# Wooden forklift model kit, battery driven

**Who it is for**
- A school-supplies brand sells class sets under its own label. Pupils of about ten build the truck, switch it on and watch it work.
- It must look like a forklift: cab, mast, barred load guard and forks.
- This is the entry version. It drives straight ahead; a working lift and steering are not wanted.

**Volume and cost**
- 20,000 kits a year.
- A cheap product, bought by the dozen.

**What it must do**
- Carry a 50 g load at mid-fork, and not tip at twice that. The usual load is a box 65 mm wide and 35 mm deep.
- Drive at 0.2 to 0.4 m/s on a classroom table.
- Run for 10 hours on one set of alkaline AA cells, at 4.5 V.

**Limits**
- Built: at most 200 mm long, 110 mm wide and 150 mm high.
- At most 225 g with cells.
- In the carton, no piece thicker than 30 mm.

**Building and use**
- Pupils build it by hand, without tools, wet glue or soldering.
- Cells can be changed without taking the model apart.
- It stands a 50 N press on the roof. It also stands a 10 N knock from the front on a fork's tip or the mast's head, with nothing breaking or coming loose.
- A shorted lead or a held wheel must not overheat it.
- Dry indoor use. Toy safety to EN 71-1 and EN IEC 62115.

**Who makes it**
- A contract maker of toys and craft kits, with wood and sheet cutting, routing, printing, small moulding presses and packing benches. Its suppliers cover electrical goods, metal parts, wire, textiles, fasteners and packaging.

The designer's answer:

**What the brief asks of a small truck**

Three demands shape the truck: it must pack thin, go together by hand, and stay on four wheels with weight hung out in front. A ready-joined body 55 mm across would miss the 30 mm carton limit, so the body is built from flat plates. The thickest piece in the carton is then the gear motor, at 22.5 mm.

The load cases are 0.5 N at mid-fork, 50 N on the roof, and 10 N rearward on a fork's tip or the mast's head.

**Keeping the rear wheels down**

The wheelbase is 75 mm. The cells and most of the gear motor lie between the axles as the counterweight. I estimate the mass at 193 g, centred 39.3 mm behind the front axle. The load sits 55.5 mm ahead of that axle, so tipping starts at 193 × 39.3 / 55.5 = 137 g.

Driving the front axle would give more grip under load. But the gearbox reaches 11.3 mm past its shaft, and the plate that carries the forks stands only 6.5 mm ahead of the axle. The forks would have to move forward and the mast would lose its place. The rear axle drives.

**Plates that hold without glue**

Each kit has 19 plywood plates, nominally 3 mm thick, joined by 34 tabs. Screws would need a tool. Plain tight tabs also lose: a solid 9.5 mm tab squeezed by 0.15 mm is strained 1.6%, and plywood springs back only from about 1.2%.

So slits 0.4 mm wide free a finger about 2 mm thick at one or both ends of a tab. The finger bends, at an estimated 0.7%. Inside the body most tabs have one long finger and one solid end, which locates the plate. The roof is the exception: its tabs are solid, and fingers in the sides grip them.

Laser cutting suits this. A router would need a fragile 0.4 mm cutter for the slits, and a punch could crush the fingers. In return, the kerf must be set to each batch of sheet, to hold the 0.15 mm press within 0.05 mm.

**Drive: enough push, then slip**

A bought 1:48 hobby gear motor with a 2 mm steel through shaft runs free at 127 rpm. On 42 mm wheels that is 127 / 60 × π × 0.042 = 0.28 m/s. A 1:120 box would give 0.11 m/s, which is too slow.

| Rear axle | Torque, N m |
|---|---|
| Needed on a table, laden (estimate) | 0.002 |
| Wheels slip, laden (estimate) | 0.005 |
| Motor, lasting | 0.0085 |
| Motor, stalled | 0.038 |
| Wheel slips on its shaft (estimate) | 0.07 |

The front axle is a plain 2 mm shaft in 2.5 mm holes. Two push-on collars leave it 0.6 mm of side play.

The gearbox drops between two plywood cheeks, with its bearing bosses and peg in open saddles. The deck closes them and rests on the gearbox through a foam pad. The drive shaft passes the sides in 3 mm holes, which catch it when a hand presses the truck down.

**Wheels that leave room for the motor**

The gearbox is 22.5 mm high and hangs at axle height with a floor beneath it. With 30 mm wheels the floor's underside would be 15 − 11.25 − 0.5 − 3 = 0.25 mm off the table. With 42 mm wheels it is 6.25 mm.

Plywood wheels 12 mm thick would take four glued layers each. At 80,000 wheels a year, injection moulding in PP is the better way. A solid wheel would weigh 15 g and four of them would break the mass limit, so the wheel is hollow, open toward the body, with 1.4 mm tyre walls and 1° of draft. Its bore grips over the last 3 mm only, which limits the push needed.

**Forks cut in one piece**

A flat blade would need a joint at its heel, where the bending is high. A plate on edge gives upright and blade in one piece. The blades reach 44 mm, stand 2.5 mm off the table and are 55.5 mm apart over their outer faces. Their top edges slope about 7.5° down toward the tip, so a load stays by friction.

Each fork presses into the barred backrest. Two arms, pinned at both ends, carry the backrest on the front plate.

**Current, leads and fuse**

Three AA cells lie in a bought clear box with its own switch, taped to the deck. The leads leave at the rear, arch forward under the roof and end in a keyed plug. Its socket snaps into the deck, so a tug does not reach the motor's tabs and no pupil solders.

A resettable fuse, 0.25 A hold and 0.5 A trip, sits inside the box at the minus contact. Every short in the leads passes through it. On fresh cells a stall draws 4.5 / (6 + 1.6 + 0.45) = 0.56 A and opens it.

**Building it, and new cells**

1. Press the cheeks into the floor, drop in the motor, stick on the pad, and add the deck and socket.
2. Join the mast plates, ties and front plate, pin the arms to that plate, and press the mast into the floor.
3. Stand the rear plate in place and press on both sides.
4. Stick down the battery box, plug it in and add the roof.
5. Add the backrest, push its long pin through both arms, and add the tied forks, then the front axle, collars and wheels.

For new cells, pull the plug, press the two rear catches, tip the case off its front hook and draw it out to the rear. The lid stays on the deck.

**Check against the brief**

- **Size:** met, 173.5 × 96 × 128 mm.
- **Mass:** met by estimate, 193 g.
- **Carton thickness:** met, 22.5 mm.
- **Load and tipping:** met by estimate, 137 g against 100 g. The 65 × 35 mm box rests on both blades. A smooth load may slide forward on a sudden stop. If the usual box does, the blades' slope must be cut.
- **Speed:** met on fresh cells, 0.28 m/s free and slightly less laden. Missed as they run down: the circuit loses 0.18 × 8.05 = 1.45 V, so at 3 V it is about 0.28 × 1.55 / 3.05 = 0.14 m/s. Question to the buyer: may it slow down so far? A faster motor would cost running time.
- **Ten hours:** to be tested. It takes 0.18 A × 10 h = 1.8 Ah, close to what an alkaline AA gives.
- **Roof, 50 N:** to be tested. The roof sees 50 × 49 / 4 / 46.5 = 13 MPa, which plywood bears. The front shaft sees about 11.5 N × 16 mm / 0.785 mm³ = 230 MPa. The rear one sees more, at most 13.5 × 29 / 0.785 = 500 MPa, since the gearbox's bearings, further inboard, carry it until it bends onto the side holes. The grade of both must be confirmed.
- **Fork tip, 10 N:** to be tested. The arms' two tabs in each plate must hold 10 × 34.4 / 10 − 10 = 24 N together, and a knock on one fork puts about 24 / 2 + 10 × 26.25 / 37.5 = 19 N of it on the far arm. I estimate that a tab alone slips at 12 to 18 N. So each arm tab reaches through its plate, and a 2 mm steel pin holds it there. The pin shears the wood behind it with 19 / (2 × 2.4 × 3) = 1.3 MPa, which plywood bears. Mast, sides and forks keep the pins from sliding out. The struck fork levers on the backrest's lower edge and pulls its own tab with 10 × 17.9 / 16.5 = 11 N. That is close to slipping and to be tested. If it slips, this tab needs a pin too.
- **Mast head, 10 N:** not shown yet. The mast's front tabs hold only a few newtons, and with 0.5 mm between plates and deck the head would lean roughly 2 to 4 mm. So the deck meets both plates without a gap, 25 mm above their feet. A knock presses 10 × 115 / 25 = 46 N on its edge. Even if one plate takes it all, that is 46 / (3 × 3) = 5 MPa, which plywood bears. But the socket's cut-out leaves a strip only 3.1 mm deep behind the left plate. Its strength must be worked out, or the cut-out moved. A gap of 0.1 mm left by the cutting lets the head lean 0.5 mm.
- **Hand building:** no tools, wet glue or soldering, but a side needs about 95 N and a tight wheel up to 110 N by estimate. Some pupils will need help, so this stays open: the press must be eased, or the buyer asked whether a teacher may help. To be tested.
- **Cell change:** to be tested. Nothing else comes apart, but the plug sits in a gap of 18 − 7.5 = 10.5 mm between mast and box, which is tight for fingers.
- **Overheating:** a shorted lead draws 4.5 / (1.6 + 0.45) = 2.2 A, which trips the 0.5 A fuse. How hot the tripped fuse makes the box is to be measured. On run-down cells a stall can stay below 0.5 A and leave 0.5² × 6 = 1.5 W in the motor. So a thermal switch on the motor's can, wired into its minus tail, opens at 60 °C where the fuse does not. To be tested.
- **Toy standards:** to be tested.
- **Dry indoor use:** to be tested, for tabs that loosen as the wood dries.
- **Cost:** not costed. Plain sheet and stock bought parts help, but parts, laser time and packing must be priced at 20,000 kits a year.

**Speed, a knocked fork and a held wheel**

The buyer's answer on speed holds up the release, and so do the tests of a knocked fork and a held wheel. The force needed to build it and the deck's strip behind the mast are open too.

design.py (build123d, millimetres) builds the pieces and their assembly, and ends with product, the parts list, where each made piece names the folder of its shop programs. Its other words: bodies: what moves as one, the first standing still; joins: how the copies of a body hold; joints: a tree, each at 0 in the pose drawn; holds_by: the pair that keeps a setting, or hand, or load; flexible: thin and springy; stops: copies that meet at the end of a range; rolls: how it runs on the floor; cables: drawn only; order: each copy with the way it comes from, and how far; show: about six seconds of the product at work; along: threaded on before the wire is fixed; carries: the load of its use; yearly: how many are made in a year; spec: the ratings, loads, sizes and flows of such a product; drives: what moves each axis; tools: tool points with their payload; tolerances: datums, sizes and fits that matter, by piece. Part 1 of 2:

FILE: design.py
"""Plywood forklift kit: one gear motor drives the rear axle, the forks are fixed.

x runs toward the rear from the front axle, y toward the right side, z up from the floor.
"""
import math

from build123d import *


# Plywood and its tab joints
T = 3  # sheet thickness, and width of every slot; set to each batch of sheet as measured
SHORT_TAB, MID_TAB, LONG_TAB = 9.5, 12, 14.5  # slot lengths
# A finger bears only at its crown, near the tip. With the face grain along it, it presses with up to 25 N and is strained
# 0.7% (1% at the tightest fit), where the plywood springs back from 1.2%. A tab goes in with 10 to 50 N.
TAB_PRESS = 0.15  # over its crowns a tab is this much longer than its slot, +-0.05 with the kerf set to each batch
TAB_LEAD, TAB_LEAD_L = 0.3, 1  # lead-in from tip to crown, 17 degrees
TAB_WAIST = 0.5  # from crown to root a finger falls back, clear of the slot's wall
FORK_PRESS, FORK_WAIST = 0.3, 0.2  # a fork's upper finger has no shoulder beside it, so it is left thicker and sprung further
FINGER = 2.3  # from the end of a tab or notch to its relief slit
SLIT, SLIT_DEPTH, FORK_SLIT_DEPTH = 0.4, 4.5, 5.5
FREE_FINGER_L = 7  # inside the body, fingers are cut free on both sides
CORNER_R = 2
SCORE_W, SCORE_DEPTH = 0.3, 0.3  # door seam

# Running gear
WHEEL_R, WHEEL_W = 21, 12
WHEELBASE = 75
AXLE_D = 2  # standard 2 mm model shaft
AXLE_Z = WHEEL_R
FRONT_AXLE_L, REAR_AXLE_L = 90, 85  # stock lengths
AXLE_CHAMFER = 0.3
AXLE_HOLE = 2.5  # in the sides: bears the front axle
SHAFT_HOLE = 3  # in the sides: clears the drive shaft wherever the cheeks put it, and backs it up under a hand's push
PRESS_BORE = 1.95  # wheels and collars on the 2 mm shaft, and the carriage arms on their 2 mm pins
BORE_LIMITS = (-0.05, 0.02)  # of a wheel's bore: the widest still grips the plain front axle
GUIDE_BORE, GRIP_L = 2.2, 3  # a wheel grips only at the bottom of its bore: 75 N to press on, 0.07 N m to slip
KNURL_L, KNURL_TEETH = 6, 12  # straight knurls under the driven wheels, crests 2.15 across
BORE_LEAD = 0.3
COLLAR_D, COLLAR_FLANGE, COLLAR_BOSS_D, COLLAR_L = 7, 1.5, 4.6, 3.5
COLLAR_PLAY = 0.3  # each side

# Wheel, z outward from its open side
DRAFT = 1
TYRE_WALL = 1.4
ROOT = 0.5  # lugs, ribs and spokes reach this far into the wall they stand on
INSIDE_R = 0.4
CARCASS_R, CROWN_Z = 20.7, 6  # the mould parts at the crown
INNER_EDGE_R = 20.4
SIDEWALL_Z, LUG_STEP = 11.3, 0.3
LUGS, LUG_W, LUG_R, LUG_CORNER = 20, 3.3, 20.9, 0.8
RIBS, RIB_W, RIB_L = 120, 0.6, 3
SCALLOP_W, SCALLOP_L, SCALLOP_DEPTH, SCALLOP_TAPER = 3, 2.4, 0.3, 5
RIM_R, RIM_BORE_R, RIM_BACK_Z = 15.5, 14.2, 7.5
SPOKE_PAIRS, SPOKE_W, SPOKE_OFFSET, SPOKE_SPLAY = 8, 1.1, 0.55, 5.5
SPOKE_DISH, SPOKE_SINK = 0.8, 0.2
HUB_R, HUB_BACK_Z, HUB_FACE_Z, HUB_WALL = 5.7, 4, 9.3, 1.3
CAP_R, CAP_Z, BEVEL = 2.2, 10, 0.3
BOSS_R, BOSS_Z, BORE_FLOOR_Z = 2.2, 0.5, 9
BOLT_CIRCLE_R, BOLT_POCKET_D, BOLT_D, BOLT_DEPTH = 3.9, 2, 1, 0.5
FRONT_WHEEL_TURN, REAR_WHEEL_TURN = 36, 21

# TT gear motor, about its shaft
GEARBOX_H, GEARBOX_W = 22.5, 18.8
GEARBOX_NOSE, GEARBOX_TAIL = 11.3, -26.3
NOSE_LUG, NOSE_LUG_TIP = 5, 16
BEARING_BOSS_D, BEARING_BOSS_H = 9, 0.8
PEG_X, PEG_D, PEG_H = -11, 4, 2  # locating peg, on the right side
FIXING_X, FIXING_PITCH, FIXING_D = -20.5, 17.5, 3
CAN_D, CAN_FLATS, CAN_END, BEARING_L = 20.2, 15.1, -50, 2  # 130-size motor
CRADLE_END = -36
STRAP_W, STRAP_T, HOOK_X = 5.4, 0.8, -16
TERMINAL_X, TERMINAL_Y, TERMINAL_T = -48, 9, 0.4
THERMAL_L, THERMAL_W, THERMAL_T = 20, 7.5, 3.8  # thermal switch, on the can's left flat below the solder tab
PAD_L, PAD_W, PAD_T = 25, 15, 0.5  # double-sided foam tape

# Body
INNER_Y = 24.5  # half the room between the sides
SILL_Z, SILL_CHAMFER = 4.5, 4
NOSE_X, NOSE_Z = -18.5, 32.5
COWL_X, COWL_Z = -6, 42
SCREEN_FOOT_X, SCREEN_TOP_X = 6.5, 24
CAB_REAR_X, ROOF_Z = 58, 82.5
BELT_Z, HOOD_X = 47, 66
TAIL_X, TAIL_Z = 92.5, 40.5
WINDOW_FRONT_X, WINDOW_TOP_X, WINDOW_REAR_X, WINDOW_TOP_Z = 16, 29.5, 48.5, 73.5
WINDOW_STEP_X, WINDOW_STEP_RUN = 31, 2.5
DOOR_FRONT_X, DOOR_TOP_X, DOOR_REAR_X, DOOR_HEEL_X = 13, 27.5, 52, 46
DOOR_SILL_Z, DOOR_TOP_Z, DOOR_ARCH_Z, DOOR_HEEL_Z = 11.5, 77, 40, 21
ROOF_X, ROOF_L = 40.5, 31
REAR_PLATE_X, LUG_HOLE = 87, 9
DECK_Z = AXLE_Z + GEARBOX_H / 2 + PAD_T  # underside; it rests on the gearbox through a tape pad
DECK_FRONT_X = 17
TONGUE_W = 31  # a tongue on the deck stops both mast plates and carries the motor's socket
DECK_TABS_X = (31, WHEELBASE)
FLOOR_GAP = 0.5  # under the gearbox
FLOOR_TOP_Z = AXLE_Z - GEARBOX_H / 2 - FLOOR_GAP
FLOOR_Z = FLOOR_TOP_Z - T
FLOOR_TABS_X = (6, WHEELBASE)
SEAT_PLAY = 0.2  # of the gearbox between its cheeks, of its bosses and peg in their saddles, of the socket in the deck
CHEEK_X, CHEEK_FOOT_X, CHEEK_HEAD_X = 46, 64, 53  # a motor cheek's front edge, and its tabs in floor and deck
CHEEK_Y = (GEARBOX_W + SEAT_PLAY + T) / 2
SADDLE_LEAD = 0.8

# Mast and carriage
MAST_X, MAST_W, MAST_TOP_Z = -6.5, 14, 128  # x of its front edge
HEAD_W, HEAD_H, HEAD_GUSSET = 24, 12, 3
TOP_TIE_Z, MID_TIE_Z = 124, 80
MAST_TAB_Z = AXLE_Z
MAST_AXLE_HOLE = 4  # the front axle passes clear
SLOT_PITCH, SLOT_Z = 7.5, 39.5  # the row of slots in backrest and front plate
BACKREST_SLOTS, FRONT_PLATE_SLOTS = 8, 6
MAST_Y = 1.5 * SLOT_PITCH  # mast plates stand behind the second slots
ARM_Y = 2.5 * SLOT_PITCH  # carriage arms stand in the third, where their tabs pass the mast
FORK_Y = (BACKREST_SLOTS - 1) / 2 * SLOT_PITCH
ARM_L, ARM_H = 11.5, 20
ARM_REACH, ARM_TONGUE_W = 4.5, 8  # a tongue on each arm tab reaches this far beyond its plate and takes a 2 mm pin
PIN_PLAY = 0.1  # between pin and plate
ARM_PIN_L, BACKREST_PIN_L = 10, 48  # kept in by mast and sides, and by the forks
BACKREST_W, BACKREST_H, BACKREST_TOP_Z = 61, 28, 51
FORK_W, FORK_REACH, FORK_Z, FORK_CHAMFER = 9.5, 44, 2.5, 6
BLADE_ROOT, BLADE_TIP = 11, 5.2
FORK_TIE_Z, FORK_TIE_H = 22, 20
FRONT_PLATE_X = MAST_X - T
BACKREST_X = FRONT_PLATE_X - ARM_L - T
MAST_MID_X = MAST_X + MAST_W / 2

# Battery box, about the middle of its underside; it lies lid down
BOX_L, BOX_W, BOX_H, BOX_WALL = 68, 48, 18.5, 1.2
BOX_CORNER_R, BOX_EDGE_R, LID_H = 3, 2, 7.5
BOX_X, BOX_Z = 52, DECK_Z + T + PAD_T
BOX_PADS_X = (BOX_X - 18, BOX_X + 18)
CATCH_Y, CATCH_W, CATCH_Z, CATCH_H = 9, 5.5, 9, 3.5  # two windows in the case's rear wall
CATCH_T, CATCH_GAP, CATCH_BARB = 0.8, 0.3, 0.5  # the lid's tongues stand clear of its wall and reach over the windows' sills
HOOK_BARB = 0.4  # at the front
EJECTOR_D, EJECTOR_DEPTH, EJECTOR_ROW_X, EJECTOR_REAR_X = 4, 0.1, 6.5, 15.5  # round marks in the top
POST_D = 4  # in the case's rear corners
CELL_D, CELL_L, CELL_PITCH = 14.3, 50.3, 15.2  # IEC LR6 (AA)
CELL_Z = BOX_H - BOX_WALL - CELL_D / 2 - 0.2
LIP_H, LID_RIB_PITCH, DIVIDER_T = 1.5, 30, 0.8
CONTACT_T, CONTACT_W, CONTACT_PAD = 0.3, 9, 0.6
TANG_W, TANG_L, KEEPER_T = 5, 2.5, 0.8  # each contact's tang is pressed into a socket under the ceiling
SOCKET_PRESS = 0.06  # on the tangs, the switch's pegs and the plug
TAG_W, TAG_L = 2, 4  # solder tags
SPRING_L, SPRING_WIRE, SPRING_FOOT_D, SPRING_TIP_D = 3, 0.5, 8, 5  # fitted; free length 7
BAY_FRONT = BOX_WALL + CONTACT_PAD - BOX_L / 2
BAY_REAR = BAY_FRONT + 2 * CONTACT_T + CELL_L + SPRING_L
PARTITION_T = 1
SWITCH_L, SWITCH_W, SWITCH_H = 11.6, 4, 5
SWITCH_PIN_L, SWITCH_PIN_W, SWITCH_PIN_T, SWITCH_PIN_PITCH = 3, 1.4, 0.4, 3
EAR_SPAN, EAR_T, EAR_PITCH, EAR_HOLE = 19.5, 0.5, 15, 2  # the switch's frame is pressed on two pegs
SWITCH_X, SWITCH_Y = BAY_REAR + PARTITION_T + SWITCH_W / 2, -11.5
CEILING = BOX_H - BOX_WALL
KNOB, KNOB_RISE, KNOB_TRAVEL = 3, 3, 3
LEAD_D, LEAD_Y, LEAD_Z = 1.3, 15, 13.5
LOOP_R = 5.5  # the leads turn forward behind the box
OUTLET_W, OUTLET_H = 4, 2

# Radial PTC fuse in the box's switch room, between the minus contact and the switch
FUSE_D, FUSE_T, FUSE_LEG_D, FUSE_LEG_PITCH = 7.4, 3, 0.5, 5.1
FUSE_BEND_R, FUSE_LAP = 0.8, 2.2
FUSE_X, FUSE_Y, FUSE_Z = 26.5, -3, 7.1  # the disc stands 2 clear of the plastic

# Keyed two-pole connector, 2 mm pitch, about the deck's underside
PLUG_X, PLUG_Y = 13, -8
PLUG_T, PLUG_W, PLUG_DEPTH, PLUG_GRIP = 3.2, 5, 5.5, 3.5
POLE_PITCH, POLE_D, POLE_L, KEY_W = 2, 0.6, 4, 1
SOCKET_WALL, SOCKET_FOOT, SOCKET_TOP = 0.7, -6, T + 2
SOCKET_T, SOCKET_W = PLUG_T + 2 * SOCKET_WALL, PLUG_W + 2 * SOCKET_WALL
FLANGE_OUT, FLANGE_T = 1.5, 1
LATCH_W, LATCH_GAP, LATCH_BARB, LATCH_ROOT = 3, 0.6, 0.5, 1.5
LATCH_Y = SOCKET_W / 2 + LATCH_GAP + SOCKET_WALL

MIN_Y = (Align.CENTER, Align.MIN)
ON_Z = (Align.CENTER, Align.CENTER, Align.MIN)
UNDER_Z = (Align.CENTER, Align.CENTER, Align.MAX)


# ---------------------------------------------------------------- plywood
def finger_flank(crown_x, outward, waist=TAB_WAIST):
    """A finger's working edge, from its root on y = 0 over its crown to its tip; it bulges toward outward (+1 or -1)."""
    crown = (crown_x, T - TAB_LEAD_L)
    with BuildLine(mode=Mode.PRIVATE) as flank:
        TangentArc(crown, (crown_x - outward * waist, 0), tangent=(0, -1))
        TangentArc(crown, (crown_x - outward * TAB_LEAD, T), tangent=(0, 1))
    return flank.line


def solid_flank(x, outward):
    """A tab's end that has no finger, with the same lead-in."""
    with BuildLine(mode=Mode.PRIVATE) as flank:
        Polyline((x, 0), (x, T - TAB_LEAD_L), (x - outward * TAB_LEAD, T))
    return flank.line


def between_flanks(flanks):
    with BuildSketch() as face:
        with BuildLine():
            add(flanks)
            for end in (0, -1):
                Line(*[tuple(flank.vertices().sort_by(Axis.Y)[end]) for flank in flanks])
        make_face()
    return face.sketch


def spring_tab(length, depth, fingers, press, waist):
    """A tab that stands toward +y on an edge, and the slits that let its fingers spring.

    fingers: the ends (-1, +1) that have one. An end without is solid: it locates the tab and takes knocks.
    """
    crown_x = length / 2 + press / len(fingers)
    flanks = [finger_flank(side * crown_x, side, waist) if side in fingers else solid_flank(side * length / 2, side) for side in (-1, 1)]
    with BuildSketch() as slits:
        with Locations(*[(side * (length / 2 - FINGER), T - depth) for side in fingers]):
            Rectangle(SLIT, depth, align=MIN_Y)
        if depth == FREE_FINGER_L:
            with Locations(*[(side * (crown_x - waist + SLIT / 2), T - depth) for side in fingers]):
                Rectangle(SLIT, depth - T, align=MIN_Y)
    return between_flanks(flanks), slits.sketch


def add_tabs(length, *places, depth=SLIT_DEPTH, fingers=(-1, 1), press=TAB_PRESS, waist=TAB_WAIST):
    """Spring tabs on the open sketch; a place is (x, y, the angle in which the tab points)."""
    tab, slits = spring_tab(length, depth, fingers, press, waist)
    with Locations(*[Location((x, y), angle - 90) for x, y, angle in places]):
        add(tab)
        add(slits, mode=Mode.SUBTRACT)


def add_locating_tabs(length, finger, *places):
    """Tabs with one solid end and one long finger, on the right (+1) or left (-1) as the tab points"""
    add_tabs(length, *places, depth=FREE_FINGER_L, fingers=(finger,))


def roof_notch():
    """Stands on y = 0 between two fingers, whose lead-ins flare its mouth."""
    with BuildSketch() as notch:
        add(between_flanks([finger_flank(side * LONG_TAB / 2, -side) for side in (-1, 1)]))
        with Locations((0, T - SLIT_DEPTH)), GridLocations(LONG_TAB + 2 * FINGER, 0, 2, 1):
            Rectangle(SLIT, SLIT_DEPTH, align=MIN_Y)
    return notch.sketch


def corners(sketch, *points):
    return [sketch.vertices().sort_by_distance((*point, 0))[0] for point in points]


def door_seam():
    """The door's outline, with the arch over the rear wheel."""
    top = [(DOOR_TOP_X, DOOR_TOP_Z), (DOOR_REAR_X, DOOR_TOP_Z)]
    with BuildSketch() as door:
        with BuildLine():
            Polyline((DOOR_HEEL_X, DOOR_HEEL_Z), (DOOR_HEEL_X, DOOR_SILL_Z), (DOOR_FRONT_X, DOOR_SILL_Z),
                     (DOOR_FRONT_X, COWL_Z), *top, (DOOR_REAR_X, DOOR_ARCH_Z))
            TangentArc((DOOR_HEEL_X, DOOR_HEEL_Z), (DOOR_REAR_X, DOOR_ARCH_Z), tangent=(0, 1))
        make_face()
        fillet(corners(door, *top, (DOOR_FRONT_X, DOOR_SILL_Z)), CORNER_R)
    return door.sketch


def make_left_side():
    outline = [(NOSE_X + SILL_CHAMFER, SILL_Z), (TAIL_X - SILL_CHAMFER, SILL_Z), (TAIL_X, SILL_Z + SILL_CHAMFER),
               (TAIL_X, TAIL_Z), (HOOD_X, BELT_Z), (CAB_REAR_X, BELT_Z), (CAB_REAR_X, ROOF_Z), (SCREEN_TOP_X, ROOF_Z),
               (SCREEN_FOOT_X, COWL_Z), (COWL_X, COWL_Z), (NOSE_X, NOSE_Z),
               (NOSE_X, SILL_Z + SILL_CHAMFER)]  # foot of the nose
    with BuildSketch() as window:
        Polygon((WINDOW_FRONT_X, COWL_Z), (WINDOW_STEP_X, COWL_Z), (WINDOW_STEP_X + WINDOW_STEP_RUN, BELT_Z),
                (WINDOW_REAR_X, BELT_Z), (WINDOW_REAR_X, WINDOW_TOP_Z), (WINDOW_TOP_X, WINDOW_TOP_Z), align=None)
        fillet(window.vertices(), CORNER_R)
    with BuildSketch() as seam:
        add(offset(door_seam(), SCORE_W / 2, mode=Mode.PRIVATE))
        add(offset(door_seam(), -SCORE_W / 2, mode=Mode.PRIVATE), mode=Mode.SUBTRACT)
    with BuildPart() as side:
        with BuildSketch() as plate:
            Polygon(*outline, align=None)
            fillet(plate.vertices(), CORNER_R)
            add(window.sketch, mode=Mode.SUBTRACT)
            with Locations((ROOF_X, ROOF_Z - T)):
                add(roof_notch(), mode=Mode.SUBTRACT)
            with Locations(*[(x, DECK_Z) for x in DECK_TABS_X], *[(x, FLOOR_Z) for x in FLOOR_TABS_X]):
                Rectangle(SHORT_TAB, T, align=MIN_Y, mode=Mode.SUBTRACT)
            with Locations((FRONT_PLATE_X + T / 2, AXLE_Z), (REAR_PLATE_X + T / 2, AXLE_Z)):
                Rectangle(T, MID_TAB, mode=Mode.SUBTRACT)
            with Locations((0, AXLE_Z)):
                Circle(AXLE_HOLE / 2, mode=Mode.SUBTRACT)
            with Locations((WHEELBASE, AXLE_Z)):
                Circle(SHAFT_HOLE / 2, mode=Mode.SUBTRACT)
        extrude(amount=T)
        with BuildSketch(Plane.XY.offset(T)):
            add(seam.sketch)
        extrude(amount=-SCORE_DEPTH, mode=Mode.SUBTRACT)
    return side.part


def make_right_side():
    with BuildPart() as side:
        add(make_left_side())
        mirror(about=Plane.YZ, mode=Mode.REPLACE)
    return side.part


def make_roof():
    with BuildPart() as roof:
        with BuildSketch():
            Rectangle(ROOF_L, 2 * INNER_Y)
            Rectangle(LONG_TAB + TAB_PRESS, 2 * (INNER_Y + T))  # solid tabs: the sides' fingers spring
        extrude(amount=T)
    return roof.part


def make_deck():
    door_tab_x, rear_tab_x = DECK_TABS_X
    with BuildPart() as deck:
        with BuildSketch() as face:
            with Locations((DECK_FRONT_X, 0)):
                Rectangle(REAR_PLATE_X - DECK_FRONT_X, 2 * INNER_Y, align=(Align.MIN, Align.CENTER))
            with Locations((MAST_X + MAST_W, 0)):  # meets the mast plates without a gap
                Rectangle(DECK_FRONT_X - MAST_X - MAST_W, TONGUE_W, align=(Align.MIN, Align.CENTER))
            fillet(face.vertices().group_by(Axis.X)[0], CORNER_R)
            with Locations((PLUG_X, PLUG_Y)):  # the socket's cut-out
                Rectangle(SOCKET_T + SEAT_PLAY, 2 * LATCH_Y + SEAT_PLAY, mode=Mode.SUBTRACT)
            with Locations((CHEEK_HEAD_X, -CHEEK_Y), (CHEEK_HEAD_X, CHEEK_Y)):
                Rectangle(SHORT_TAB, T, mode=Mode.SUBTRACT)
            for s in (-1, 1):
                add_tabs(SHORT_TAB, (door_tab_x, s * INNER_Y, s * 90), depth=FREE_FINGER_L)
                add_locating_tabs(SHORT_TAB, s, (rear_tab_x, s * INNER_Y, s * 90))
        extrude(amount=T)
    return deck.part


def make_floor():
    # Takes the mast's feet and the motor's cheeks, and closes the motor's room from below
    with BuildPart() as floor:
        with BuildSketch():
            with Locations((MAST_X, 0)):
                Rectangle(REAR_PLATE_X - MAST_X, 2 * INNER_Y, align=(Align.MIN, Align.CENTER))
            for s in (-1, 1):
                add_locating_tabs(SHORT_TAB, s, *[(x, s * INNER_Y, s * 90) for x in FLOOR_TABS_X])
            with Locations((MAST_MID_X, -MAST_Y), (MAST_MID_X, MAST_Y)):
                Rectangle(SHORT_TAB, T, mode=Mode.SUBTRACT)
            with Locations((CHEEK_FOOT_X, -CHEEK_Y), (CHEEK_FOOT_X, CHEEK_Y)):
                Rectangle(LONG_TAB, T, mode=Mode.SUBTRACT)
        extrude(amount=T)
    return floor.part


def make_motor_cheek():
    # Stands beside the gearbox, whose bearing boss and peg drop into its two saddles
    saddles = [(WHEELBASE, BEARING_BOSS_D + SEAT_PLAY), (WHEELBASE + PEG_X, PEG_D + SEAT_PLAY)]
    with BuildPart() as cheek:
        with BuildSketch() as face:
            with Locations((CHEEK_X, FLOOR_TOP_Z)):
                Rectangle(REAR_PLATE_X - CHEEK_X, DECK_Z - FLOOR_TOP_Z, align=(Align.MIN, Align.MIN))
            for x, width in saddles:
                SlotCenterPoint((x, DECK_Z), (x, AXLE_Z + SEAT_PLAY / 2), width, mode=Mode.SUBTRACT)
            chamfer(corners(face, *[(x + s * width / 2, DECK_Z) for x, width in saddles for s in (-1, 1)]), SADDLE_LEAD)
            add_locating_tabs(LONG_TAB, -1, (CHEEK_FOOT_X, FLOOR_TOP_Z, -90))
            add_locating_tabs(SHORT_TAB, 1, (CHEEK_HEAD_X, DECK_Z, 90))
        extrude(amount=T)
    return cheek.part


def make_rear_plate():
    with BuildPart() as plate:
        with BuildSketch():
            with Locations((0, FLOOR_Z)):
                Rectangle(2 * INNER_Y, DECK_Z + T - FLOOR_Z, align=MIN_Y)
            add_tabs(MID_TAB, (INNER_Y, AXLE_Z, 0), (-INNER_Y, AXLE_Z, 180))
            with Locations((0, AXLE_Z)):
                Circle(LUG_HOLE / 2, mode=Mode.SUBTRACT)  # takes the gear motor's nose lug
        extrude(amount=T)
    return plate.part


def make_front_plate():
    with BuildPart() as plate:
        with BuildSketch() as face:
            with Locations((0, FLOOR_Z)):
                Rectangle(2 * INNER_Y, BACKREST_TOP_Z - FLOOR_Z, align=MIN_Y)
            fillet(face.vertices().group_by(Axis.Y)[-1], CORNER_R)
            add_locating_tabs(MID_TAB, 1, (INNER_Y, AXLE_Z, 0))
            add_locating_tabs(MID_TAB, -1, (-INNER_Y, AXLE_Z, 180))
            with Locations((0, SLOT_Z)), GridLocations(SLOT_PITCH, 0, FRONT_PLATE_SLOTS, 1):
                Rectangle(T, LONG_TAB, mode=Mode.SUBTRACT)
            with Locations((-MAST_Y, MAST_TAB_Z), (MAST_Y, MAST_TAB_Z)):  # for the mast
                Rectangle(T, MID_TAB, mode=Mode.SUBTRACT)
        extrude(amount=T)
    return plate.part


def make_mast_plate():
    rear, head, chin = MAST_X + MAST_W, MAST_X + HEAD_W, MAST_TOP_Z - HEAD_H
    round_corners = [(head, chin), (head, MAST_TOP_Z), (MAST_X, MAST_TOP_Z)]
    with BuildPart() as mast:
        with BuildSketch() as face:
            Polygon((MAST_X, FLOOR_TOP_Z), (rear, FLOOR_TOP_Z), (rear, chin - HEAD_GUSSET), (rear + HEAD_GUSSET, chin),
                    *round_corners, align=None)
            fillet(corners(face, *round_corners), CORNER_R)
            add_locating_tabs(MID_TAB, -1, (MAST_X, MAST_TAB_Z, 180))  # into the front plate
            add_tabs(SHORT_TAB, (MAST_MID_X, FLOOR_TOP_Z, -90))  # into the floor
            with Locations((MAST_X + HEAD_W / 2, TOP_TIE_Z)):
                Rectangle(SHORT_TAB, T, mode=Mode.SUBTRACT)
            with Locations((MAST_MID_X, MID_TIE_Z)):
                Rectangle(T, SHORT_TAB, mode=Mode.SUBTRACT)
            with Locations((0, AXLE_Z)):
                Circle(MAST_AXLE_HOLE / 2, mode=Mode.SUBTRACT)
        extrude(amount=T)
    return mast.part


def cross_piece(length, height, tab):
    """A rectangle with a spring tab at each end."""
    with BuildSketch() as face:
        Rectangle(length, height)
        add_tabs(tab, (length / 2, 0, 0), (-length / 2, 0, 180))
    return face.sketch


def make_mast_tie():
    with BuildPart() as tie:
        extrude(cross_piece(2 * MAST_Y - T, MAST_W, SHORT_TAB), amount=T)
    return tie.part


def make_carriage_arm():
    with BuildPart() as arm:
        with BuildSketch():
            add(cross_piece(ARM_L, ARM_H, LONG_TAB))
            RectangleRounded(ARM_L + 2 * (T + ARM_REACH), ARM_TONGUE_W, CORNER_R)  # between the slits, so the fingers stay free
            with GridLocations(ARM_L + 2 * (T + PIN_PLAY) + AXLE_D, 0, 2, 1):
                Circle(PRESS_BORE / 2, mode=Mode.SUBTRACT)
        extrude(amount=T)
    return arm.part


def make_fork_tie():
    with BuildPart() as tie:
        extrude(cross_piece(2 * FORK_Y - T, FORK_TIE_H, SHORT_TAB), amount=T)
    return tie.part


def make_backrest():
    with BuildPart() as backrest:
        with BuildSketch():
            with Locations((0, BACKREST_TOP_Z - BACKREST_H / 2)):
                RectangleRounded(BACKREST_W, BACKREST_H, CORNER_R)
            with Locations((0, SLOT_Z)), GridLocations(SLOT_PITCH, 0, BACKREST_SLOTS, 1):
                Rectangle(T, LONG_TAB, mode=Mode.SUBTRACT)
        extrude(amount=T)
    return backrest.part


def make_fork():
    """x = 0 is the edge that bears on the backrest."""
    top, tip = SLOT_Z + (LONG_TAB + FORK_PRESS) / 2 - FORK_WAIST, -FORK_W - FORK_REACH
    root = (-FORK_W, FORK_Z + BLADE_ROOT)
    nose = [(tip, FORK_Z + BLADE_TIP), (tip, FORK_Z)]
    shoulder = [(FORK_CHAMFER - FORK_W, top), (-FORK_W, top - FORK_CHAMFER)]
    with BuildPart() as fork:
        with BuildSketch() as face:
            Polygon((0, FORK_Z), (0, top), *shoulder, root, *nose, align=None)
            fillet(corners(face, *nose), BLADE_TIP / 2)
            fillet(corners(face, root, (0, FORK_Z), *shoulder), CORNER_R)
            add_tabs(LONG_TAB, (0, SLOT_Z, 0), depth=FORK_SLIT_DEPTH, press=FORK_PRESS, waist=FORK_WAIST)
            with Locations((-FORK_W / 2, FORK_TIE_Z)):
                Rectangle(T, SHORT_TAB, mode=Mode.SUBTRACT)
        extrude(amount=T)
    return fork.part


# ---------------------------------------------------------------- wheels
def lean(height):
    """How far a drafted wall moves in over its height."""
    return height * math.tan(math.radians(DRAFT))


def wheel_lugs():
    foot, corner = RIM_R - ROOT, (LUG_R - 2 * lean(SIDEWALL_Z - CROWN_Z), SIDEWALL_Z)
    with BuildPart() as lugs:
        with BuildSketch(Plane.XY.offset(CROWN_Z)):
            with PolarLocations((RIM_R + WHEEL_R) / 2, LUGS):
                Rectangle(WHEEL_R - RIM_R + 4 * ROOT, LUG_W)
        extrude(amount=WHEEL_W - CROWN_Z, taper=DRAFT)
        with BuildSketch(Plane.XZ) as shoulder:
            Polygon((foot, CROWN_Z), (LUG_R, CROWN_Z), corner, (foot, SIDEWALL_Z + LUG_STEP), align=None)
            fillet(corners(shoulder, corner), LUG_CORNER)
        revolve(axis=Axis.Z, mode=Mode.INTERSECT)
    return lugs.part


def wheel_spokes():
    inner, outer = HUB_R - ROOT, RIM_BORE_R + ROOT
    front = [(inner, HUB_FACE_Z - SPOKE_SINK), (outer, WHEEL_W - SPOKE_SINK)]
    with BuildPart() as spokes:
        with BuildSketch(Plane.XY.offset(HUB_BACK_Z)):
            with PolarLocations(0, SPOKE_PAIRS):
                with Locations(*[Location((0, s * SPOKE_OFFSET), s * SPOKE_SPLAY) for s in (-1, 1)]):
                    with Locations(((inner + outer) / 2, 0)):
                        Rectangle(outer - inner + 2 * ROOT, SPOKE_W)
        extrude(amount=WHEEL_W - HUB_BACK_Z, taper=DRAFT)
        with BuildSketch(Plane.XZ):
            with BuildLine():
                Polyline(front[0], (inner, HUB_BACK_Z), (HUB_R, HUB_BACK_Z), (RIM_BORE_R, RIM_BACK_Z),
                         (outer, RIM_BACK_Z), front[1])
                SagittaArc(*front, -SPOKE_DISH)
            make_face()
        revolve(axis=Axis.Z, mode=Mode.INTERSECT)
    return spokes.part


def make_wheel():
    """One hollow moulding: tyre, rim, twin spokes and a closed hub."""
    crown, sidewall = (CARCASS_R, CROWN_Z), (RIM_R, SIDEWALL_Z)
    hollow_crown, hollow_top = (CARCASS_R - TYRE_WALL, CROWN_Z), (RIM_R, SIDEWALL_Z - TYRE_WALL)
    hub_floor, bore, guide, grip_z = HUB_FACE_Z - HUB_WALL, PRESS_BORE / 2, GUIDE_BORE / 2, BORE_FLOOR_Z - GRIP_L
    stepped_bore = [(0, BORE_FLOOR_Z), (bore, BORE_FLOOR_Z), (bore, grip_z), (guide, grip_z - 2 * BORE_LEAD),
                    (guide, BOSS_Z + BORE_LEAD), (guide + BORE_LEAD, BOSS_Z)]
    hub_roots = [(BOSS_R + lean(hub_floor - BOSS_Z), hub_floor), (HUB_R - HUB_WALL - lean(hub_floor - HUB_BACK_Z), hub_floor)]
    with BuildPart() as wheel:
        with BuildSketch(Plane.XZ):  # tyre and rim
            with BuildLine():
                Polyline(sidewall, (RIM_R - lean(WHEEL_W - SIDEWALL_Z), WHEEL_W), (RIM_BORE_R + lean(WHEEL_W - RIM_BACK_Z), WHEEL_W),
                         (RIM_BORE_R, RIM_BACK_Z), (RIM_BORE_R, 0), (INNER_EDGE_R, 0), crown)
                RadiusArc(crown, sidewall, -CROWN_Z)
            make_face()
        revolve(axis=Axis.Z)
        add(wheel_lugs())
        with BuildSketch(Plane.XZ) as hollow:  # open toward the body
            with BuildLine():
                Polyline(hollow_top, (RIM_R - lean(hollow_top[1] - RIM_BACK_Z), RIM_BACK_Z), (0, RIM_BACK_Z), (0, 0),
                         (hollow_crown[0] + lean(CROWN_Z), 0), hollow_crown)
                RadiusArc(hollow_crown, hollow_top, TYRE_WALL - CROWN_Z)
            make_face()
            fillet(corners(hollow, hollow_top), INSIDE_R)
        revolve(axis=Axis.Z, mode=Mode.SUBTRACT)
        with BuildSketch(Plane.XY.offset(CROWN_Z)):  # ribbed running band
            with PolarLocations(WHEEL_R - ROOT, RIBS):
                Rectangle(2 * ROOT, RIB_W)
        extrude(amount=-RIB_L)
        with BuildSketch():  # shallow scallops in the inner shoulder
            with PolarLocations(INNER_EDGE_R - SCALLOP_DEPTH + SCALLOP_W / 2, LUGS, start_angle=180 / LUGS):
                Rectangle(SCALLOP_W, SCALLOP_W)
        extrude(amount=SCALLOP_L, taper=SCALLOP_TAPER, mode=Mode.SUBTRACT)
        with BuildSketch(Plane.XZ) as hub:  # hub, cap and shaft boss, cored from behind
            Polygon(*stepped_bore, (BOSS_R, BOSS_Z), *hub_roots, (HUB_R - HUB_WALL, HUB_BACK_Z), (HUB_R, HUB_BACK_Z),
                    (HUB_R - lean(HUB_FACE_Z - HUB_BACK_Z), HUB_FACE_Z), (CAP_R, HUB_FACE_Z), (CAP_R - BEVEL, CAP_Z),
                    (0, CAP_Z), align=None)
            fillet(corners(hub, *hub_roots), INSIDE_R)
        revolve(axis=Axis.Z)
        add(wheel_spokes())
        with Locations((0, 0, HUB_FACE_Z - BOLT_DEPTH)), PolarLocations(BOLT_CIRCLE_R, SPOKE_PAIRS):  # dummy wheel bolts
            Cone(BOLT_POCKET_D / 2 - BEVEL, BOLT_POCKET_D / 2, BOLT_DEPTH, align=ON_Z, mode=Mode.SUBTRACT)
            Cone(BOLT_D / 2, BOLT_D / 4, BOLT_DEPTH, align=ON_Z)
    return wheel.part


# ---------------------------------------------------------------- bought: collars, front axle and pins
def make_collar():
    bore, boss = PRESS_BORE / 2, COLLAR_BOSS_D / 2
    with BuildPart() as collar:
        with BuildSketch(Plane.XZ):
            Polygon((bore + BORE_LEAD, 0), (COLLAR_D / 2, 0), (COLLAR_D / 2 - lean(COLLAR_FLANGE), COLLAR_FLANGE),
                    (boss, COLLAR_FLANGE), (boss - BEVEL, COLLAR_L), (bore, COLLAR_L), (bore, BORE_LEAD), align=None)
        revolve(axis=Axis.Z)
    return collar.part


def plain_shaft(length):
    with BuildPart() as axle:
        Cylinder(AXLE_D / 2, length)
        chamfer(axle.edges().filter_by(GeomType.CIRCLE), AXLE_CHAMFER)
    return axle.part


def make_front_axle():
    return plain_shaft(FRONT_AXLE_L)


def make_arm_pin():
    return plain_shaft(ARM_PIN_L)


def make_backrest_pin():
    return plain_shaft(BACKREST_PIN_L)


# ---------------------------------------------------------------- bought: TT gear motor, shaft along y
def make_gearbox():
    with BuildPart() as box:
        with Locations(((GEARBOX_NOSE + GEARBOX_TAIL) / 2, 0, 0)):
            Box(GEARBOX_NOSE - GEARBOX_TAIL, GEARBOX_W, GEARBOX_H)
        fillet(box.edges().filter_by(Axis.Y).group_by(Axis.X)[-1], 5)
        chamfer(box.faces().filter_by(Axis.Y).edges(), 0.5)
        with BuildSketch(Plane.YZ.offset(GEARBOX_TAIL)):  # cradle round the motor can
            Circle(GEARBOX_H / 2 - 0.1)
            Rectangle(GEARBOX_W - 1.2, GEARBOX_H, mode=Mode.INTERSECT)
            add(can_section(), mode=Mode.SUBTRACT)
        extrude(amount=CRADLE_END - GEARBOX_TAIL)
        with BuildSketch(Plane.YZ.offset(GEARBOX_NOSE)):  # nose lug
            RectangleRounded(NOSE_LUG, NOSE_LUG, 0.8)
        extrude(amount=NOSE_LUG_TIP - GEARBOX_NOSE)
        fillet(box.faces().sort_by(Axis.X)[-1].edges(), 0.6)
        with BuildSketch(Plane.XZ):  # bearing bosses
            Circle(BEARING_BOSS_D / 2)
        extrude(amount=GEARBOX_W / 2 + BEARING_BOSS_H, both=True)
        with BuildSketch(Plane.XZ), Locations((PEG_X, 0)):
            Circle(PEG_D / 2)
        extrude(amount=-GEARBOX_W / 2 - PEG_H)
        for side in (-1, 1):  # the strap's groove and hook
            with Locations((0, 0, side * (GEARBOX_H - STRAP_T) / 2)):
                with Locations(((CRADLE_END + HOOK_X + 3) / 2, 0, 0)):
                    Box(HOOK_X + 3 - CRADLE_END, STRAP_W + 0.2, STRAP_T, mode=Mode.SUBTRACT)
                with Locations((HOOK_X, 0, 0)):
                    Box(2, 3, STRAP_T)
        with BuildSketch(Plane.XZ):
            Circle(AXLE_D / 2 + 0.05)
            with Locations((FIXING_X, 0)), GridLocations(0, FIXING_PITCH, 1, 2):
                Circle(FIXING_D / 2)
        extrude(amount=GEARBOX_W, both=True, mode=Mode.SUBTRACT)
    return box.part


def can_section():
    with BuildSketch() as section:
        Circle(CAN_D / 2)
        Rectangle(CAN_FLATS, CAN_D, mode=Mode.INTERSECT)
    return section.sketch


def make_motor_can():
    """130-size brushed motor, with its rear bearing and two solder tabs."""
    with BuildPart() as motor:
        with BuildSketch(Plane.YZ.offset(GEARBOX_TAIL)):
            add(can_section())
        extrude(amount=CAN_END - GEARBOX_TAIL)
        with BuildSketch(Plane.YZ.offset(CAN_END)):
            Circle(5)
        extrude(amount=-BEARING_L)
        with Locations(*[(TERMINAL_X, s * (TERMINAL_Y - 0.5), 0) for s in (-1, 1)]):
            Box(TERMINAL_T, 3, 2.2)
    return motor.part


def make_thermal_switch():
    """Both leads leave at its front end."""
    with BuildPart() as switch:
        Box(THERMAL_L, THERMAL_T, THERMAL_W)
        fillet(switch.edges().filter_by(Axis.X), 0.5)
    return switch.part


def make_motor_strap():
    end, tip = CAN_END - BEARING_L, HOOK_X + 2.5
    with BuildPart() as strap:
        with BuildSketch(Plane.XZ) as loop:
            with Locations((end - STRAP_T, 0)):
                Rectangle(tip - end + STRAP_T, GEARBOX_H, align=(Align.MIN, Align.CENTER))
            fillet(loop.vertices().group_by(Axis.X)[0], 1.5)
            with Locations((end, 0)):
                Rectangle(tip - end, GEARBOX_H - 2 * STRAP_T, align=(Align.MIN, Align.CENTER), mode=Mode.SUBTRACT)
        extrude(amount=STRAP_W / 2, both=True)
        with Locations((HOOK_X - 0.2, 0, 0)):
            Box(2.4, 3.4, GEARBOX_H, mode=Mode.SUBTRACT)  # windows that catch the hooks
    return strap.part


def make_drive_shaft():
    with BuildPart() as shaft:
        Cylinder(AXLE_D / 2, REAR_AXLE_L)
        chamfer(shaft.edges().filter_by(GeomType.CIRCLE), AXLE_CHAMFER)
        with BuildSketch(*[Plane.XY.offset(s * (REAR_AXLE_L - KNURL_L) / 2) for s in (-1, 1)]):
            with PolarLocations(AXLE_D / 2, KNURL_TEETH):
                Rectangle(0.15, 0.15, rotation=45)
        extrude(amount=KNURL_L / 2, both=True, mode=Mode.SUBTRACT)
    return shaft.part


def make_tape_pad():
    with BuildPart() as pad:
        Box(PAD_L, PAD_W, PAD_T, align=ON_Z)
    return pad.part


# ---------------------------------------------------------------- bought: fuse and connector
def make_fuse():
    """A disc across x. Its lower leg is bent to lie along the minus contact's tag, its upper along the switch's middle pin."""
    legs = [(BAY_REAR + FUSE_LEG_D / 2 - FUSE_X, -CELL_PITCH - FUSE_Y, -1),
            (SWITCH_X - FUSE_X, SWITCH_Y + (SWITCH_PIN_T + FUSE_LEG_D) / 2 - FUSE_Y, 1)]
    with BuildPart() as fuse:
        Cylinder(FUSE_D / 2, FUSE_T, rotation=(0, 90, 0))
        fillet(fuse.edges().filter_by(GeomType.CIRCLE), FUSE_T / 3)
        for x, y, up in legs:
            z = up * FUSE_LEG_PITCH / 2
            with BuildLine() as leg:
                FilletPolyline((0, 0, z), (0, y, z), (x, y, z), (x, y, z + up * FUSE_LAP), radius=FUSE_BEND_R)
            with BuildSketch(Plane.XZ), Locations((0, z)):
                Circle(FUSE_LEG_D / 2)
            sweep(path=leg.line)
    return fuse.part


def make_motor_socket():
    """Snaps into the deck from below: its flange takes the plug's pull, its two latches the push."""
    inner, barb_z, floor = LATCH_Y - SOCKET_WALL, T + SEAT_PLAY / 2, SOCKET_TOP - PLUG_DEPTH
    with BuildPart() as socket:
        with Locations((0, 0, SOCKET_FOOT)):
            Box(SOCKET_T, SOCKET_W, SOCKET_TOP - SOCKET_FOOT, align=ON_Z)
            Box(LATCH_W, 2 * LATCH_Y, LATCH_ROOT, align=ON_Z)
        chamfer(socket.faces().sort_by(Axis.Z)[-1].edges(), SOCKET_WALL / 2)
        Box(SOCKET_T + 2 * FLANGE_OUT, SOCKET_W, FLANGE_T, align=UNDER_Z)
        with BuildSketch(Plane.YZ):
            Polygon((inner, SOCKET_FOOT), (LATCH_Y, SOCKET_FOOT), (LATCH_Y, barb_z), (LATCH_Y + LATCH_BARB, barb_z),
                    (LATCH_Y - SEAT_PLAY, SOCKET_TOP), (inner, SOCKET_TOP), align=None)
            mirror(about=Plane.YZ)
        extrude(amount=LATCH_W / 2, both=True)
        with Locations((0, 0, floor)):
            Box(PLUG_T, PLUG_W - SOCKET_PRESS, PLUG_DEPTH, align=ON_Z, mode=Mode.SUBTRACT)
            with Locations((SOCKET_T / 2, 0)):  # keyway
                Box(SOCKET_T, KEY_W + SEAT_PLAY, PLUG_DEPTH, align=ON_Z, mode=Mode.SUBTRACT)
            with GridLocations(0, POLE_PITCH, 1, 2):
                Cylinder(POLE_D / 2, POLE_L, align=ON_Z)
    return socket.part


def make_battery_plug():
    """z = 0 is its nose."""
    with BuildPart() as plug:
        Box(PLUG_T, PLUG_W, PLUG_DEPTH + PLUG_GRIP, align=ON_Z)
        chamfer(plug.faces().sort_by(Axis.Z)[0].edges(), 0.3)
        with Locations((PLUG_T / 2, 0, FLANGE_T)):  # key
            Box(2 * SOCKET_WALL, KEY_W, PLUG_DEPTH, align=ON_Z)
        with Locations((0, 0, PLUG_DEPTH + PLUG_GRIP)):  # rim for the fingers
            Box(SOCKET_T, SOCKET_W, FLANGE_T, align=UNDER_Z)
        with GridLocations(0, POLE_PITCH, 1, 2):
            Cylinder(POLE_D / 2, PLUG_DEPTH, align=ON_Z, mode=Mode.SUBTRACT)
    return plug.part


# ---------------------------------------------------------------- bought: battery box with switch, and cells
def box_shell():
    """The closed box, before it is split into case and lid."""
    with BuildPart() as shell:
        with BuildSketch():
            RectangleRounded(BOX_L, BOX_W, BOX_CORNER_R)
        extrude(amount=BOX_H)
        fillet(shell.faces().filter_by(Axis.Z).edges(), BOX_EDGE_R)
        with BuildPart(mode=Mode.SUBTRACT) as room:
            with BuildSketch(Plane.XY.offset(BOX_WALL)):
                RectangleRounded(BOX_L - 2 * BOX_WALL, BOX_W - 2 * BOX_WALL, BOX_CORNER_R - BOX_WALL)
            extrude(amount=BOX_H - 2 * BOX_WALL)
            fillet(room.faces().filter_by(Axis.Z).edges(), BOX_EDGE_R - BOX_WALL)
    return shell.part


def lid_lip():
    """The lip by which the lid enters the case, with a hook at the front. It stops at the catches, where the case keeps its full wall."""
    with BuildPart() as lip:
        with BuildSketch(Plane.XY.offset(LID_H)):
            RectangleRounded(BOX_L - BOX_WALL, BOX_W - BOX_WALL, BOX_CORNER_R - BOX_WALL / 2)
            RectangleRounded(BOX_L - 2 * BOX_WALL, BOX_W - 2 * BOX_WALL, BOX_CORNER_R - BOX_WALL, mode=Mode.SUBTRACT)
            with Locations((BOX_L / 2, -CATCH_Y), (BOX_L / 2, CATCH_Y)):
                Rectangle(4 * BOX_WALL, CATCH_W + 2 * BOX_WALL, mode=Mode.SUBTRACT)
        extrude(amount=LIP_H)
        face = (BOX_WALL - BOX_L) / 2
        with BuildSketch(Plane.XZ):
            Polygon((face, LID_H + LIP_H), (face - HOOK_BARB, LID_H + LIP_H / 2), (face, LID_H + LIP_H / 2), align=None)
        extrude(amount=CATCH_W, both=True)
    return lip.part


def make_battery_case():
    contact_row, socket = 2 * CELL_PITCH + CONTACT_W, CEILING - CELL_Z - CONTACT_W / 2
    with BuildPart() as case:
        add(box_shell())
        split(bisect_by=Plane.XY.offset(LID_H), keep=Keep.TOP)
        add(lid_lip(), mode=Mode.SUBTRACT)
        with Locations((0, 0, CEILING)):
            with Locations((BAY_REAR + PARTITION_T / 2, 0)):  # wall between cells and switch; the plus lead passes beside it
                Box(PARTITION_T, contact_row, socket + CONTACT_W, align=UNDER_Z)
            with Locations((BAY_FRONT - CONTACT_PAD / 2, 0)):  # seat of the front contacts
                Box(CONTACT_PAD, contact_row, CEILING - LID_H - LIP_H, align=UNDER_Z)
            front, rear = BAY_FRONT + CONTACT_T / 2, BAY_REAR - CONTACT_T / 2
            with Locations((front, CELL_PITCH), (front, -CELL_PITCH / 2), (rear, CELL_PITCH / 2), (rear, -CELL_PITCH)):
                Box(CONTACT_T + 2 * KEEPER_T, TANG_W + 2 * KEEPER_T, socket, align=UNDER_Z)
                Box(CONTACT_T, TANG_W - SOCKET_PRESS, socket, align=UNDER_Z, mode=Mode.SUBTRACT)
            with Locations(((BAY_FRONT + BAY_REAR) / 2, 0)), GridLocations(0, CELL_PITCH, 1, 2):  # between the cells
                Box(CELL_L - 2 * SPRING_L, DIVIDER_T, CELL_D / 2, align=UNDER_Z)
            with Locations((SWITCH_X, SWITCH_Y)):
                with GridLocations(0, EAR_PITCH, 1, 2):  # the switch's pegs
                    Cylinder((EAR_HOLE + SOCKET_PRESS) / 2, EAR_HOLE, align=UNDER_Z)
                Box(KNOB + 0.4, KNOB + KNOB_TRAVEL, BOX_WALL, align=ON_Z, mode=Mode.SUBTRACT)  # the knob's slot
            with Locations((BOX_L / 2 - BOX_CORNER_R, 0)), GridLocations(0, BOX_W - 2 * BOX_CORNER_R, 1, 2):  # corner posts
                Cylinder(POST_D / 2, CEILING - LID_H - LIP_H, align=UNDER_Z)
        with Locations(*[(EJECTOR_ROW_X, k * CELL_PITCH, BOX_H) for k in (-1, 0, 1)], (EJECTOR_REAR_X, 0, BOX_H)):
            Cylinder(EJECTOR_D / 2, EJECTOR_DEPTH, align=UNDER_Z, mode=Mode.SUBTRACT)
        with BuildSketch(Plane.YZ.offset(BOX_L / 2)):  # catch windows and the leads' outlet
            with Locations((-CATCH_Y, CATCH_Z), (CATCH_Y, CATCH_Z)):
                Rectangle(CATCH_W, CATCH_H, align=MIN_Y)
            with Locations((LEAD_Y, LEAD_Z)):
                SlotOverall(OUTLET_W, OUTLET_H)
        extrude(amount=-BOX_WALL, mode=Mode.SUBTRACT)
    return case.part


def make_battery_lid():
    wall, tip = BOX_L / 2 - BOX_WALL, CATCH_Z + CATCH_H - 0.5
    face, back, barb = wall - CATCH_GAP, wall - CATCH_GAP - CATCH_T, wall + CATCH_BARB
    with BuildPart() as lid:
        add(box_shell())
        split(bisect_by=Plane.XY.offset(LID_H), keep=Keep.BOTTOM)
        add(lid_lip())
        with BuildSketch(Plane.XZ.offset(-CATCH_Y), Plane.XZ.offset(CATCH_Y)):  # two barbed tongues, free from the floor up
            Polygon((back, BOX_WALL), (face, BOX_WALL), (face, CATCH_Z), (barb, CATCH_Z), (barb, CATCH_Z + CATCH_BARB),
                    (face, tip), (back, tip), align=None)
        extrude(amount=CATCH_W / 2 - 0.3, both=True)
        with Locations((0, 0, BOX_WALL)), GridLocations(LID_RIB_PITCH, 0, 2, 1):  # ribs that keep the cells in their bays
            Box(1, 2 * CELL_PITCH + CONTACT_W, CELL_Z - CELL_D / 2 - BOX_WALL, align=ON_Z)
    return lid.part


def make_switch_body():
    """z = 0 is its top; three pins below."""
    with BuildPart() as body:
        Box(SWITCH_W, SWITCH_L, SWITCH_H, align=UNDER_Z)
        with BuildSketch():
            SlotOverall(EAR_SPAN, SWITCH_W, rotation=90)
            with GridLocations(0, EAR_PITCH, 1, 2):
                Circle(EAR_HOLE / 2, mode=Mode.SUBTRACT)
        extrude(amount=-EAR_T)
        Box(KNOB + 0.2, KNOB + KNOB_TRAVEL, 0.4, align=UNDER_Z, mode=Mode.SUBTRACT)
        with Locations((0, 0, -0.4)):
            Box(KNOB + 0.2, KNOB + 2 * KNOB_TRAVEL + 2, 2, align=UNDER_Z, mode=Mode.SUBTRACT)
        with Locations((0, 0, -SWITCH_H)), GridLocations(0, SWITCH_PIN_PITCH, 1, 3):
            Box(SWITCH_PIN_W, SWITCH_PIN_T, SWITCH_PIN_L, align=UNDER_Z)
    return body.part


def make_switch_knob():
    with BuildPart() as knob:
        with Locations((0, 0, -0.5)):
            Box(KNOB, KNOB, KNOB_RISE + BOX_WALL + 0.5, align=ON_Z)
            Box(KNOB, KNOB + KNOB_TRAVEL + 2, 1.9, align=UNDER_Z)
        chamfer(knob.faces().sort_by(Axis.Z)[-1].edges(), 0.2)
    return knob.part


def cell_spring():
    foot, tip = SPRING_FOOT_D / 2, SPRING_TIP_D / 2
    with BuildPart() as spring:
        with Locations((0, 0, CONTACT_T)):
            Cone(foot, tip, SPRING_L, align=ON_Z)
            Cone(foot - SPRING_WIRE, tip - SPRING_WIRE, SPRING_L, align=ON_Z, mode=Mode.SUBTRACT)
    return spring.part


def contact_blank(width):
    with BuildSketch() as blank:
        RectangleRounded(width, CONTACT_W, 1)
        Rectangle(TANG_W, CONTACT_W / 2 + TANG_L, align=MIN_Y)
    return blank.sketch


def make_plus_contact():
    with BuildPart() as contact:
        with BuildSketch():
            add(contact_blank(CONTACT_W))
            with Locations((CONTACT_W / 2 + 0.5, CONTACT_W / 2)):
                Rectangle(TAG_W, TAG_L)
        extrude(amount=CONTACT_T)
    return contact.part


def make_minus_contact():
    with BuildPart() as contact:
        with BuildSketch():
            add(contact_blank(CONTACT_W))
            Rectangle(TAG_W, CONTACT_W / 2 + TAG_L, align=(Align.CENTER, Align.MAX))
        extrude(amount=CONTACT_T)
        add(cell_spring())
    return contact.part


def link_contact(side):
    """Joins one cell's plus to the next one's minus; the spring stands on that side."""
    with BuildPart() as contact:
        extrude(contact_blank(CONTACT_W + CELL_PITCH), amount=CONTACT_T)
        with Locations((side * CELL_PITCH / 2, 0)):
            add(cell_spring())
    return contact.part


def make_front_link():
    return link_contact(1)


def make_rear_link():
    return link_contact(-1)

def make_cell():
    with BuildPart() as cell:
        Cylinder(CELL_D / 2, CELL_L - 1.2, align=ON_Z)
        chamfer(cell.edges().filter_by(GeomType.CIRCLE), 0.4)
        Cylinder(2.55, CELL_L, align=ON_Z)
    return cell.part


# ---------------------------------------------------------------- places
LENGTHWISE, ACROSS = (90, 0, 0), (90, 90, 0)  # an upright plate: its thickness runs toward -y, or toward +x
LEFT, RIGHT = (90, 0, 0), (-90, 0, 0)  # z points out of that side
TO_REAR, TO_FRONT = (0, 90, 0), (0, -90, 0)
MOTOR_AT = (WHEELBASE, 0, AXLE_Z)
MOTOR_PAD_X = WHEELBASE - 7
BOX_AT = (BOX_X, 0, BOX_Z)
CELLS_Z = BOX_Z + CELL_Z
CONTACT_FRONT, CONTACT_REAR = BOX_X + BAY_FRONT + CONTACT_T, BOX_X + BAY_REAR - CONTACT_T
SWITCH_AT = (BOX_X + SWITCH_X, SWITCH_Y, BOX_Z + CEILING)
KNOB_AT = (SWITCH_AT[0], SWITCH_Y + KNOB_TRAVEL / 2, SWITCH_AT[2])
FRONT_WHEEL_Y, REAR_WHEEL_Y = FRONT_AXLE_L / 2 - BORE_FLOOR_Z, REAR_AXLE_L / 2 - BORE_FLOOR_Z
COLLAR_Y = INNER_Y + T + COLLAR_PLAY
TAB_X = WHEELBASE + TERMINAL_X
THERMAL_AT = (WHEELBASE + CRADLE_END - 0.5 - THERMAL_L / 2, -(CAN_FLATS + THERMAL_T) / 2, AXLE_Z - 1.5 - THERMAL_W / 2)
ARM_PIN_X, BACKREST_PIN_X = MAST_X + PIN_PLAY + AXLE_D / 2, BACKREST_X - PIN_PLAY - AXLE_D / 2
FUSE_AT = (BOX_X + FUSE_X, FUSE_Y, BOX_Z + FUSE_Z)
SOCKET_AT = (PLUG_X, PLUG_Y, DECK_Z)
PLUG_AT = (PLUG_X, PLUG_Y, DECK_Z + SOCKET_TOP - PLUG_DEPTH)

if __name__ == "__main__":
    mast_plate, mast_tie, arm, fork = make_mast_plate(), make_mast_tie(), make_carriage_arm(), make_fork()
    arm_pin = make_arm_pin()
    cheek, wheel, collar, pad, cell = make_motor_cheek(), make_wheel(), make_collar(), make_tape_pad(), make_cell()
    assembly = Compound(children=[
        Location((0, 0, FLOOR_Z)) * make_floor(),  # Floor-1
        Location((0, -INNER_Y, 0), LENGTHWISE) * make_left_side(),  # Left side-1
        Location((0, INNER_Y, 0), (90, 180, 0)) * make_right_side(),  # Right side-1
        Location((0, 0, DECK_Z)) * make_deck(),  # Deck-1
        Location((ROOF_X, 0, ROOF_Z - T)) * make_roof(),  # Roof-1
        Location((REAR_PLATE_X, 0, 0), ACROSS) * make_rear_plate(),  # Rear plate-1
        Location((FRONT_PLATE_X, 0, 0), ACROSS) * make_front_plate(),  # Front plate-1
        *[Location((0, y + T / 2, 0), LENGTHWISE) * mast_plate for y in (-MAST_Y, MAST_Y)],  # Mast plate
        Location((MAST_X + HEAD_W / 2, 0, TOP_TIE_Z - T / 2), (0, 0, 90)) * mast_tie,  # Mast tie-1
        Location((MAST_MID_X - T / 2, 0, MID_TIE_Z), ACROSS) * mast_tie,  # Mast tie-2
        *[Location((FRONT_PLATE_X - ARM_L / 2, y + T / 2, SLOT_Z), LENGTHWISE) * arm for y in (-ARM_Y, ARM_Y)],  # Carriage arm
        *[Location((ARM_PIN_X, y, SLOT_Z), LEFT) * arm_pin for y in (-ARM_Y, ARM_Y)],  # Arm pin
        Location((BACKREST_PIN_X, 0, SLOT_Z), LEFT) * make_backrest_pin(),  # Backrest pin-1
        Location((BACKREST_X, 0, 0), ACROSS) * make_backrest(),  # Backrest-1
        *[Location((BACKREST_X, y + T / 2, 0), LENGTHWISE) * fork for y in (-FORK_Y, FORK_Y)],  # Fork
        Location((BACKREST_X - (FORK_W + T) / 2, 0, FORK_TIE_Z), ACROSS) * make_fork_tie(),  # Fork tie-1
        *[Location((0, y + T / 2, 0), LENGTHWISE) * cheek for y in (-CHEEK_Y, CHEEK_Y)],  # Motor cheek
        Location((0, 0, AXLE_Z), LEFT) * make_front_axle(),  # Front axle-1
        Location((0, -COLLAR_Y, AXLE_Z), LEFT) * collar,  # Collar-1
        Location((0, COLLAR_Y, AXLE_Z), RIGHT) * collar,  # Collar-2
        Location((0, -FRONT_WHEEL_Y, AXLE_Z), (90, 0, FRONT_WHEEL_TURN)) * wheel,  # Wheel-1
        Location((0, FRONT_WHEEL_Y, AXLE_Z), RIGHT) * wheel,  # Wheel-2
        Location((WHEELBASE, -REAR_WHEEL_Y, AXLE_Z), (90, 0, REAR_WHEEL_TURN)) * wheel,  # Wheel-3
        Location((WHEELBASE, REAR_WHEEL_Y, AXLE_Z), RIGHT) * wheel,  # Wheel-4
        Location(MOTOR_AT) * make_gearbox(),  # Gearbox-1
        Location(MOTOR_AT) * make_motor_can(),  # Motor-1
        Location(THERMAL_AT) * make_thermal_switch(),  # Thermal switch-1
        Location(MOTOR_AT) * make_motor_strap(),  # Motor strap-1
        Location(MOTOR_AT, LEFT) * make_drive_shaft(),  # Drive shaft-1
        Location((MOTOR_PAD_X, 0, DECK_Z - PAD_T)) * pad,  # Tape pad-1
        Location((BOX_PADS_X[0], 0, DECK_Z + T), (0, 0, 90)) * pad,  # Tape pad-2
        Location((BOX_PADS_X[1], 0, DECK_Z + T), (0, 0, 90)) * pad,  # Tape pad-3
        Location(FUSE_AT) * make_fuse(),  # Fuse-1
        Location(SOCKET_AT) * make_motor_socket(),  # Motor socket-1
        Location(PLUG_AT) * make_battery_plug(),  # Battery plug-1
        Location(BOX_AT) * make_battery_case(),  # Battery case-1
        Location(BOX_AT) * make_battery_lid(),  # Battery lid-1
        Location(SWITCH_AT) * make_switch_body(),  # Switch-1
        Location(KNOB_AT) * make_switch_knob(),  # Switch knob-1
        Location((BOX_X + BAY_FRONT, CELL_PITCH, CELLS_Z), ACROSS) * make_plus_contact(),  # Plus contact-1
        Location((BOX_X + BAY_REAR, -CELL_PITCH, CELLS_Z), (90, -90, 0)) * make_minus_contact(),  # Minus contact-1
        Location((BOX_X + BAY_FRONT, -CELL_PITCH / 2, CELLS_Z), ACROSS) * make_front_link(),  # Front link-1
        Location((BOX_X + BAY_REAR, CELL_PITCH / 2, CELLS_Z), (90, -90, 0)) * make_rear_link(),  # Rear link-1
        Location((CONTACT_REAR - SPRING_L, -CELL_PITCH, CELLS_Z), TO_FRONT) * cell,  # Cell-1
        Location((CONTACT_FRONT + SPRING_L, 0, CELLS_Z), TO_REAR) * cell,  # Cell-2
        Location((CONTACT_REAR - SPRING_L, CELL_PITCH, CELLS_Z), TO_FRONT) * cell,  # Cell-3
    ])

GEAR_MOTOR = "TT gear motor 1:48, 3-6 V, 200 rpm, with 2 x 85 knurled steel through shaft"
BATTERY_BOX = "battery holder with lid and switch 3 x AA, clear, 68 x 48 x 18.5, 4.5 V 1 A"
PLYWOOD = ["Floor", "Left side", "Right side", "Deck", "Roof", "Rear plate", "Front plate", "Mast plate", "Mast tie",
           "Carriage arm", "Backrest", "Fork", "Fork tie", "Motor cheek"]
SIDES = ["Left side-1", "Right side-1"]
CHEEKS = ["Motor cheek-1", "Motor cheek-2"]
MOTOR_PARTS = ["Gearbox-1", "Motor-1", "Motor strap-1", "Drive shaft-1"]
CONTACTS = ["Plus contact-1", "Minus contact-1", "Front link-1", "Rear link-1"]
CASE_PARTS = ["Battery case-1", "Switch-1", "Switch knob-1", *CONTACTS]
UP, DOWN, FORWARD, BACK, TO_LEFT, TO_RIGHT = [0, 0, 1], [0, 0, -1], [-1, 0, 0], [1, 0, 0], [0, -1, 0], [0, 1, 0]
LOAD_AT = [BACKREST_X - FORK_W - FORK_REACH / 2, 0, FORK_Z + (BLADE_ROOT + BLADE_TIP) / 2]
PAYLOAD_KG = 0.05
